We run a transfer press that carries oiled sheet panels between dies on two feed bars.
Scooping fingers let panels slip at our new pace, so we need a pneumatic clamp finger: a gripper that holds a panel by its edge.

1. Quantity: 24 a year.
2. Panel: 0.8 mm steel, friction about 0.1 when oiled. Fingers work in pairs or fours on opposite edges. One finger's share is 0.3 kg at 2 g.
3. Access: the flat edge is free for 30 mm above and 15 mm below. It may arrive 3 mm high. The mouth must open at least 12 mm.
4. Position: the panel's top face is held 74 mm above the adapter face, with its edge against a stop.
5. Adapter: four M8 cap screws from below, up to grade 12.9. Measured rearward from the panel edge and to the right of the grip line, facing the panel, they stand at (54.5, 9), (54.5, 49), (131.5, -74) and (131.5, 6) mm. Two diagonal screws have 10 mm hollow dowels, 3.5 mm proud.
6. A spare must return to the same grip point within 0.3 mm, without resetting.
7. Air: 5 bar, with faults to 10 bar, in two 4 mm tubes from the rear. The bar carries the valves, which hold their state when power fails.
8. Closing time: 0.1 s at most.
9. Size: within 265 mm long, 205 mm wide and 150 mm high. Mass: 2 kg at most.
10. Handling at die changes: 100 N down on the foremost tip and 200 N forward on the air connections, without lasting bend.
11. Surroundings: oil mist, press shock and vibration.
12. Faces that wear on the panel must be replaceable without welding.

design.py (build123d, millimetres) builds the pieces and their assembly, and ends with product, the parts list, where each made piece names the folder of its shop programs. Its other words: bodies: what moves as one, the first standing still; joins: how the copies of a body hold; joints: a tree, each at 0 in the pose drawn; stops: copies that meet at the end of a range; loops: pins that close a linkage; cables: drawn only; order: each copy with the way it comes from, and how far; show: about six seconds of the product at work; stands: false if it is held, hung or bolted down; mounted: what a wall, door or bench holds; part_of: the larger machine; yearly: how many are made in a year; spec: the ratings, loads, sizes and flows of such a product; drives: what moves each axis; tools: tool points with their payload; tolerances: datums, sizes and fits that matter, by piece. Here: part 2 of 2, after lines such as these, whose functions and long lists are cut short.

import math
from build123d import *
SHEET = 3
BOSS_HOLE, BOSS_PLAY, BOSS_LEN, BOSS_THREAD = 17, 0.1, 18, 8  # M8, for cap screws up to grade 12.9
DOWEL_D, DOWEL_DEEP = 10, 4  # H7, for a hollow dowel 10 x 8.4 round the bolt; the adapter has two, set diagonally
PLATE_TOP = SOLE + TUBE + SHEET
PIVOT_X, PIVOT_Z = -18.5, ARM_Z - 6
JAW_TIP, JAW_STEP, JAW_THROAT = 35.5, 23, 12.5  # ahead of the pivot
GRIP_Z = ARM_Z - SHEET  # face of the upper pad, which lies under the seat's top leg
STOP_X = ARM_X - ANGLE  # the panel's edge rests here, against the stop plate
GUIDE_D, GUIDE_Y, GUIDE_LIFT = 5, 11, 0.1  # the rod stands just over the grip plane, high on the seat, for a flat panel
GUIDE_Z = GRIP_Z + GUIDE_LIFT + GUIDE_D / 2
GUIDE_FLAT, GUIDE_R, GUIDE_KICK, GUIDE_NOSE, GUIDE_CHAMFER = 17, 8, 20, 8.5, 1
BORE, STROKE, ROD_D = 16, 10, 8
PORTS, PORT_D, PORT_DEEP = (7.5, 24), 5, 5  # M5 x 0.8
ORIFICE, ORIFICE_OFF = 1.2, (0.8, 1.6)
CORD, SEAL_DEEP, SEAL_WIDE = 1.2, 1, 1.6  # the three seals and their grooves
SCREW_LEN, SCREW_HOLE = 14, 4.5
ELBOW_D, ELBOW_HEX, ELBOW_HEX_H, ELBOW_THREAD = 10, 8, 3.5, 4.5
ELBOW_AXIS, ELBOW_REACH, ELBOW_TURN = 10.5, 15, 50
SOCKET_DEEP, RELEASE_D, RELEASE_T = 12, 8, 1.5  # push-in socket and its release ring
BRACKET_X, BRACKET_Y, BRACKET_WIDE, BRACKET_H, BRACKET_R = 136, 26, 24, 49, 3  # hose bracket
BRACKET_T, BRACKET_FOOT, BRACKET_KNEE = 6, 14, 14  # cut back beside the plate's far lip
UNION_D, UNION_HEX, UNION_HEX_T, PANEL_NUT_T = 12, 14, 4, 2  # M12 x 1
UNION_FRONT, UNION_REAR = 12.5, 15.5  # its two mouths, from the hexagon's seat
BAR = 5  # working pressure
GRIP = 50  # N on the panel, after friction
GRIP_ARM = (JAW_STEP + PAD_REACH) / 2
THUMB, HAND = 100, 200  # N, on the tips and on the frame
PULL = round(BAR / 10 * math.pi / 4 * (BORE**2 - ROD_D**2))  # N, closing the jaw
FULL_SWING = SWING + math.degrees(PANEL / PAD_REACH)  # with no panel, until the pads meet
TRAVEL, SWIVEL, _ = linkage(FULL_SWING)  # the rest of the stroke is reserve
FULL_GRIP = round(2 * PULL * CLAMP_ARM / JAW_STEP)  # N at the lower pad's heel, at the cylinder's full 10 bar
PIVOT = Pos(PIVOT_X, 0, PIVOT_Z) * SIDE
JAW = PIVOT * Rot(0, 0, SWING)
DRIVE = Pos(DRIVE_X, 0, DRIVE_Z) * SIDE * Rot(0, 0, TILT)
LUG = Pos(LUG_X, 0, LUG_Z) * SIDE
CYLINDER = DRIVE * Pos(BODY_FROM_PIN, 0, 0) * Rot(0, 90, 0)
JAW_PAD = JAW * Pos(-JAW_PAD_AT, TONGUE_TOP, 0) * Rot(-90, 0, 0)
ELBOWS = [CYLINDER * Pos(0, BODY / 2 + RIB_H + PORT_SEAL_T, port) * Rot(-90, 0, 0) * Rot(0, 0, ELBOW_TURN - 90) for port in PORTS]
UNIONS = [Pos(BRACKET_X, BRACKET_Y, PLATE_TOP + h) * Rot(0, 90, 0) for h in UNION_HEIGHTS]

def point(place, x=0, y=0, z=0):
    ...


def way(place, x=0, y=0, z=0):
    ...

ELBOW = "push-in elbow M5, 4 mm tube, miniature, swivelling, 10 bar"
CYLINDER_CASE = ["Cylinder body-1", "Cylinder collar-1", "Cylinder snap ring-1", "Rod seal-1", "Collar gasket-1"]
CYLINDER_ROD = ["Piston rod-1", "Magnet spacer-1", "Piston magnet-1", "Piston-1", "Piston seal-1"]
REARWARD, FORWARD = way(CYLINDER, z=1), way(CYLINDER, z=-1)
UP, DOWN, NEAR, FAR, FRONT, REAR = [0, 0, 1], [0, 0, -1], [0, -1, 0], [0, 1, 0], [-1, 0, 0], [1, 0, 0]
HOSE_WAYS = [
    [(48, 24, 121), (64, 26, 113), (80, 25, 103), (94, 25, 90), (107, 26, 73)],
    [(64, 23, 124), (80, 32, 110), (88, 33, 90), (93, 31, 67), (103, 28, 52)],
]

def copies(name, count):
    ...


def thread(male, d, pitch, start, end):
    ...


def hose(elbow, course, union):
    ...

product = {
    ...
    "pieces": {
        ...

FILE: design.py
        "Clevis screw": {"bought": f"ISO4762 M4x{SCREW_LEN}", "finish": "zinc steel"},
        "Lock washer": {"bought": "spring lock washer M4, DIN 7980, square section, 4.1 x 7 x 1.2", "material": "zinc steel", "finish": "zinc steel", "grams": 0.2},
        "Rod lock nut": {"bought": "ISO4035 M6", "finish": "zinc steel"},
        "Pivot bush": {"bought": "sintered bronze bush 6 x 10 x 10", "material": "sintered bronze SINT-A50, oil-soaked", "finish": "bronze", "grams": 3.3},
        "Drive bush": {"bought": "wrapped composite bush 5 x 7 x 5", "material": "mild steel strip with sintered bronze and PTFE lining", "finish": "tin-plated steel", "grams": 0.7},
        "Pivot ring": {"bought": "DIN6799 4", "finish": "zinc steel"},
        "Pin ring": {"bought": "DIN6799 3.2", "finish": "zinc steel"},
        "Elbow stud": {"bought": ELBOW, "material": "brass", "finish": "nickel", "grams": 2.5, "threads": [thread(True, PORT_D, 0.8, (0, 0, 0), (0, 0, -ELBOW_THREAD))]},
        "Elbow body": {"bought": ELBOW, "material": "pbt", "finish": "black plastic", "grams": 2.7},
        "Port sealing washer": {"bought": "sealing ring M5, 5 x 8 x 0.5, nylon", "material": "PA6", "finish": "white plastic", "grams": 0.02},
        "Bulkhead union": {"bought": "push-in bulkhead union M12 x 1, 4 mm tube, 10 bar", "material": "brass", "finish": "nickel", "grams": 20, "threads": [thread(True, UNION_D, 1, (0, 0, 0), (0, 0, UNION_REAR - RELEASE_T))]},
        "Tooth washer": {"bought": "internal tooth lock washer for M12 panel nuts, 12.2 x 16 x 0.5", "material": "spring steel", "finish": "zinc steel", "grams": 0.3},
        "Union nut": {"bought": "thin panel nut M12x1, hexagon 14, 2 thick, brass", "material": "brass", "finish": "nickel", "grams": 1, "threads": [thread(False, UNION_D, 1, (0, 0, 0), (0, 0, PANEL_NUT_T))]},
    },
    "bodies": {  # pins and rings are free to turn; each counts with the fork that carries it
        "frame": ["Arm channel-1"],
        "cylinder": [*CYLINDER_CASE, "Rear clevis-1", *copies("Lock washer", 4), *copies("Clevis screw", 4), *copies("Port sealing washer", 2), *copies("Elbow stud", 2), *copies("Elbow body", 2), "Clevis pin-1", "Pin ring-2"],
        "rod": [*CYLINDER_ROD, "Rod lock nut-1", "Rod-end fork-1", "Drive pin-1", "Pin ring-1"],
        "jaw": ["Jaw lever-1", "Lower jaw pad-1", "Pad screw, thread lock-2", "Pivot bush-1", "Drive bush-1"],
    },
    "joins": [  # welds are short TIG fillets and tacks unless noted; but for the post's tacks their beads are left out
        *[[f"Foot boss-{k + 1}", foot, "weld"] for k, foot in enumerate(2 * ["Front foot tube-1"] + 2 * ["Rear foot tube-1"])],  # two runs on each flange, lower than its sole
        ["Base plate-1", "Rear foot tube-1", "weld"],
        ["Post-1", "Base plate-1", "weld"],
        *[[tack, "Post-1", "weld"] for tack in copies("Tack weld", 4)],
        ["Hose bracket-1", "Base plate-1", "weld"],
        ["Middle tube-1", "Front foot tube-1", "weld"],
        ["Top tube-1", "Middle tube-1", "weld"],
        ["Arm channel-1", "Post-1", "weld"],
        ["Arm channel-1", "Top tube-1", "weld"],
        ["Pivot fork-1", "Arm channel-1", "weld"],  # over the key, across the front, and along each cheek behind the pin
        ["Cylinder lug-1", "Arm channel-1", "weld"],
        ["Seat angle-1", "Arm channel-1", "weld"],  # butt weld, with a fillet in the corner at the far flange
        ["Seat gusset-1", "Seat angle-1", "weld"],  # on the side away from the jaw
        ["Seat gusset-1", "Pivot fork-1", "weld"],  # butt weld, dressed flush
        ["Guide rod-1", "Stop plate-1", "weld"],  # from behind, ground flush, and in front only over the rod's top, so that the stop face stays clean
        ["Pivot bush-1", "Jaw lever-1", "press"],
        ["Drive bush-1", "Jaw lever-1", "press"],
        ["Label plate-1", "Base plate-1", "glue"],  # on a degreased patch
        *[[f"Elbow body-{k}", f"Elbow stud-{k}", "press"] for k in (1, 2)],  # sold as one: it swivels stiffly on an O-ring, and its hose keeps it aimed
    ],
    "joints": [
        {"name": "swivel", "type": "hinge", "on": "frame", "moves": "cylinder", "at": point(LUG), "axis": NEAR, "range": [0, round(SWIVEL, 2)]},
        {"name": "stroke", "type": "slide", "on": "cylinder", "moves": "rod", "at": point(CYLINDER), "axis": REARWARD, "range": [0, round(TRAVEL, 2)]},  # the pads meet before the piston bottoms
        {"name": "jaw", "type": "hinge", "on": "frame", "moves": "jaw", "at": point(PIVOT), "axis": FAR, "range": [0, round(FULL_SWING, 2)]},
    ],
    "loops": [{"between": ["rod", "jaw"], "at": point(DRIVE), "axis": FAR}],
    "stops": [
        {"joint": "stroke", "at": 0, "between": ["Magnet spacer-1", "Cylinder collar-1"]},
        {"joint": "stroke", "at": round(TRAVEL, 2), "between": ["Lower jaw pad-1", "Upper jaw pad-1"]},
    ],
    "drives": [{"joint": "stroke", "by": ["Cylinder body-1", "Piston rod-1"], "rated": PULL, "peak": 2 * PULL, "speed": 200, "brake": False}],  # pulling, at 5 and at 10 bar
    # Fingers work in pairs or fours, on opposite edges of a panel, and the payload is one finger's share: 6 N at 2 g.
    # The pads hold an oiled panel by friction, 2 x 0.1 x 50 = 10 N; along the arm the stop plates of the two opposite fingers stop it.
    # A panel held by this finger alone may put 0.45 N m on the jaw before it is prised open, and 0.04 N m in its own plane.
    "tools": [{"on": "Lower jaw pad-1", "at": point(JAW_PAD, z=SHEET), "payload_kg": 0.3}],
    # Supply: air at 5 bar from the feed bar's regulator, check valve, two-coil 5/2 valve and exhaust throttles, about 0.03 litres of free air a cycle; nothing on the finger is electric.
    # The jaw holds only under pressure. If the supply fails, that check valve traps the air while the bar's pressure switch stops the press; the station's own detector reports a missed panel.
    # Upper union, first hose, front port: the rod pulls in and the jaw shuts. Lower union, second hose, rear port: the jaw opens.
    "cables": [hose(*run) for run in zip(ELBOWS, HOSE_WAYS, UNIONS)],
    "order": [
        {"put": ["Rear foot tube-1"]},
        {"put": ["Foot boss-3", "Foot boss-4"], "from": DOWN, "travel": 25},
        {"put": ["Base plate-1"], "from": UP, "travel": 20},
        {"put": ["Post-1"], "from": UP, "travel": 30},
        {"put": copies("Tack weld", 4), "from": UP, "travel": 10},
        {"put": ["Hose bracket-1"], "from": UP, "travel": 20},
        {"group": "arm", "steps": [
            {"put": ["Arm channel-1"]},
            {"put": ["Pivot fork-1"], "from": DOWN, "travel": 20},
            {"put": ["Cylinder lug-1"], "from": UP, "travel": 30},
            {"put": ["Seat angle-1"], "from": FRONT, "travel": 30},
            {"put": ["Seat gusset-1"], "from": DOWN, "travel": 20},
            {"group": "stack", "steps": [
                {"put": ["Front foot tube-1"]},
                {"put": ["Foot boss-1", "Foot boss-2"], "from": DOWN, "travel": 25},
                {"put": ["Middle tube-1"], "from": UP, "travel": 20},
                {"put": ["Top tube-1"], "from": UP, "travel": 20},
            ]},
            {"put": ["@stack"], "from": DOWN, "travel": 30},
        ]},
        {"put": ["@arm"], "from": UP, "travel": 80},  # then fork and lug are reamed, the seat is tapped, the bosses are faced, bored and tapped, and the frame is oiled
        {"group": "stop", "steps": [
            {"put": ["Stop plate-1"]},
            {"put": ["Guide rod-1"], "from": FRONT, "travel": 30},
        ]},
        {"put": ["@stop"], "from": FRONT, "travel": 30},
        {"put": ["Pad screw, thread lock-3", "Pad screw, thread lock-4"], "from": FRONT, "travel": 20},
        {"put": ["Upper jaw pad-1"], "from": DOWN, "travel": 20},
        {"put": ["Pad screw, thread lock-1"], "from": DOWN, "travel": 20},
        {"group": "jaw", "steps": [
            {"put": ["Jaw lever-1"]},
            {"put": ["Pivot bush-1", "Drive bush-1"], "from": NEAR, "travel": 15},  # each down to a stop in the press, until it is centred
            {"put": ["Lower jaw pad-1"], "from": way(JAW, y=1), "travel": 10},
            {"put": ["Pad screw, thread lock-2"], "from": way(JAW, y=1), "travel": 15},
        ]},
        {"put": ["@jaw"], "from": DOWN, "travel": 50},
        {"put": ["Pivot pin-1"], "from": FAR, "travel": 35},
        {"put": ["Pivot ring-1"], "from": DOWN, "travel": 20},
        {"group": "actuator", "steps": [
            {"put": CYLINDER_CASE + CYLINDER_ROD},
            {"put": ["Rear clevis-1"], "from": REARWARD, "travel": 15},
            {"put": copies("Lock washer", 4), "from": REARWARD, "travel": 25},
            {"put": copies("Clevis screw", 4), "from": REARWARD, "travel": 35},
            {"put": ["Rod lock nut-1"], "from": FORWARD, "travel": 20},
            {"put": ["Rod-end fork-1"], "from": FORWARD, "travel": 15},
            {"put": copies("Port sealing washer", 2), "from": way(CYLINDER, y=1), "travel": 10},
            {"put": ["Elbow stud-1", "Elbow body-1"], "from": way(CYLINDER, y=1), "travel": 15},
            {"put": ["Elbow stud-2", "Elbow body-2"], "from": way(CYLINDER, y=1), "travel": 30},
        ]},
        {"put": ["@actuator"], "from": UP, "travel": 40},
        {"put": ["Clevis pin-1", "Drive pin-1"], "from": FAR, "travel": 35},  # the clevis pin with grease
        {"put": copies("Pin ring", 2), "from": UP, "travel": 20},  # then the rod is turned until the pads meet with stroke to spare, and its nut is locked
        {"put": copies("Bulkhead union", 2), "from": FRONT, "travel": 30},
        {"put": copies("Tooth washer", 2), "from": REAR, "travel": 25},
        {"put": copies("Union nut", 2), "from": REAR, "travel": 25},
        {"put": ["Label plate-1"], "from": UP, "travel": 15},
    ],
    "tolerances": {  # the four bosses are cut in one set-up, from the upper pad's seat
        "Foot boss": {"general": "ISO 2768-mK", "datums": [[BOSS_HOLE / 2, 0, 0]],
                      "features": [{"at": [DOWEL_D / 2, 0, DOWEL_DEEP / 2], "size": "H7", "position": 0.05, "ra": 1.6}]},
    },
    "show": [
        {"move": {"stroke": round(TRAVEL, 2)}, "seconds": 1.2},
        {"move": {"stroke": round(TRAVEL, 2)}, "seconds": 0.8},
        {"move": {"stroke": 0}, "seconds": 1.2},
        {"move": {"stroke": round(TRAVEL, 2)}, "seconds": 0.6},
        {"move": {"stroke": round(TRAVEL, 2)}, "seconds": 1.2},
        {"move": {"stroke": 0}, "seconds": 0.8},
    ],
    "spec": {
        "grams": 1700,
        "work": [{"drive": "stroke", "by": "fluid", "out": "jaw", "travel": round(FULL_SWING, 1), "newtons": GRIP * GRIP_ARM, "rated": PULL}],
        "loads": [
            {"in": "Cylinder body-1", "bar": 2 * BAR},
            {"on": "Upper jaw pad-1", "newtons": FULL_GRIP, "way": UP, "at": [PIVOT_X - JAW_STEP, 0, GRIP_Z]},
            {"on": "Guide rod-1", "newtons": THUMB, "way": DOWN, "at": [STOP_X - GUIDE_FLAT - GUIDE_NOSE, GUIDE_Y, GUIDE_Z + GUIDE_D]},
            {"on": "Hose bracket-1", "newtons": HAND, "way": FRONT, "at": [BRACKET_X + BRACKET_T, BRACKET_Y, PLATE_TOP + BRACKET_H]},
        ],
        "g2_per_hz": 0.04,  # it rides on a press
        "mates": [["Foot boss-1", "M8"], ["Foot boss-3", "M8"]],
        "flows": [  # from each elbow's socket to its side of the piston; the way through union and hose is left out
            {"of": "air", "bar": BAR, "in": point(elbow, ELBOW_REACH - 2, 0, ELBOW_AXIS), "out": point(CYLINDER, 0, (BORE - SEAL_DEEP) / 2, port + off), "bore": 1}
            for elbow, port, off in zip(ELBOWS, PORTS, ORIFICE_OFF)
        ],
    },
}
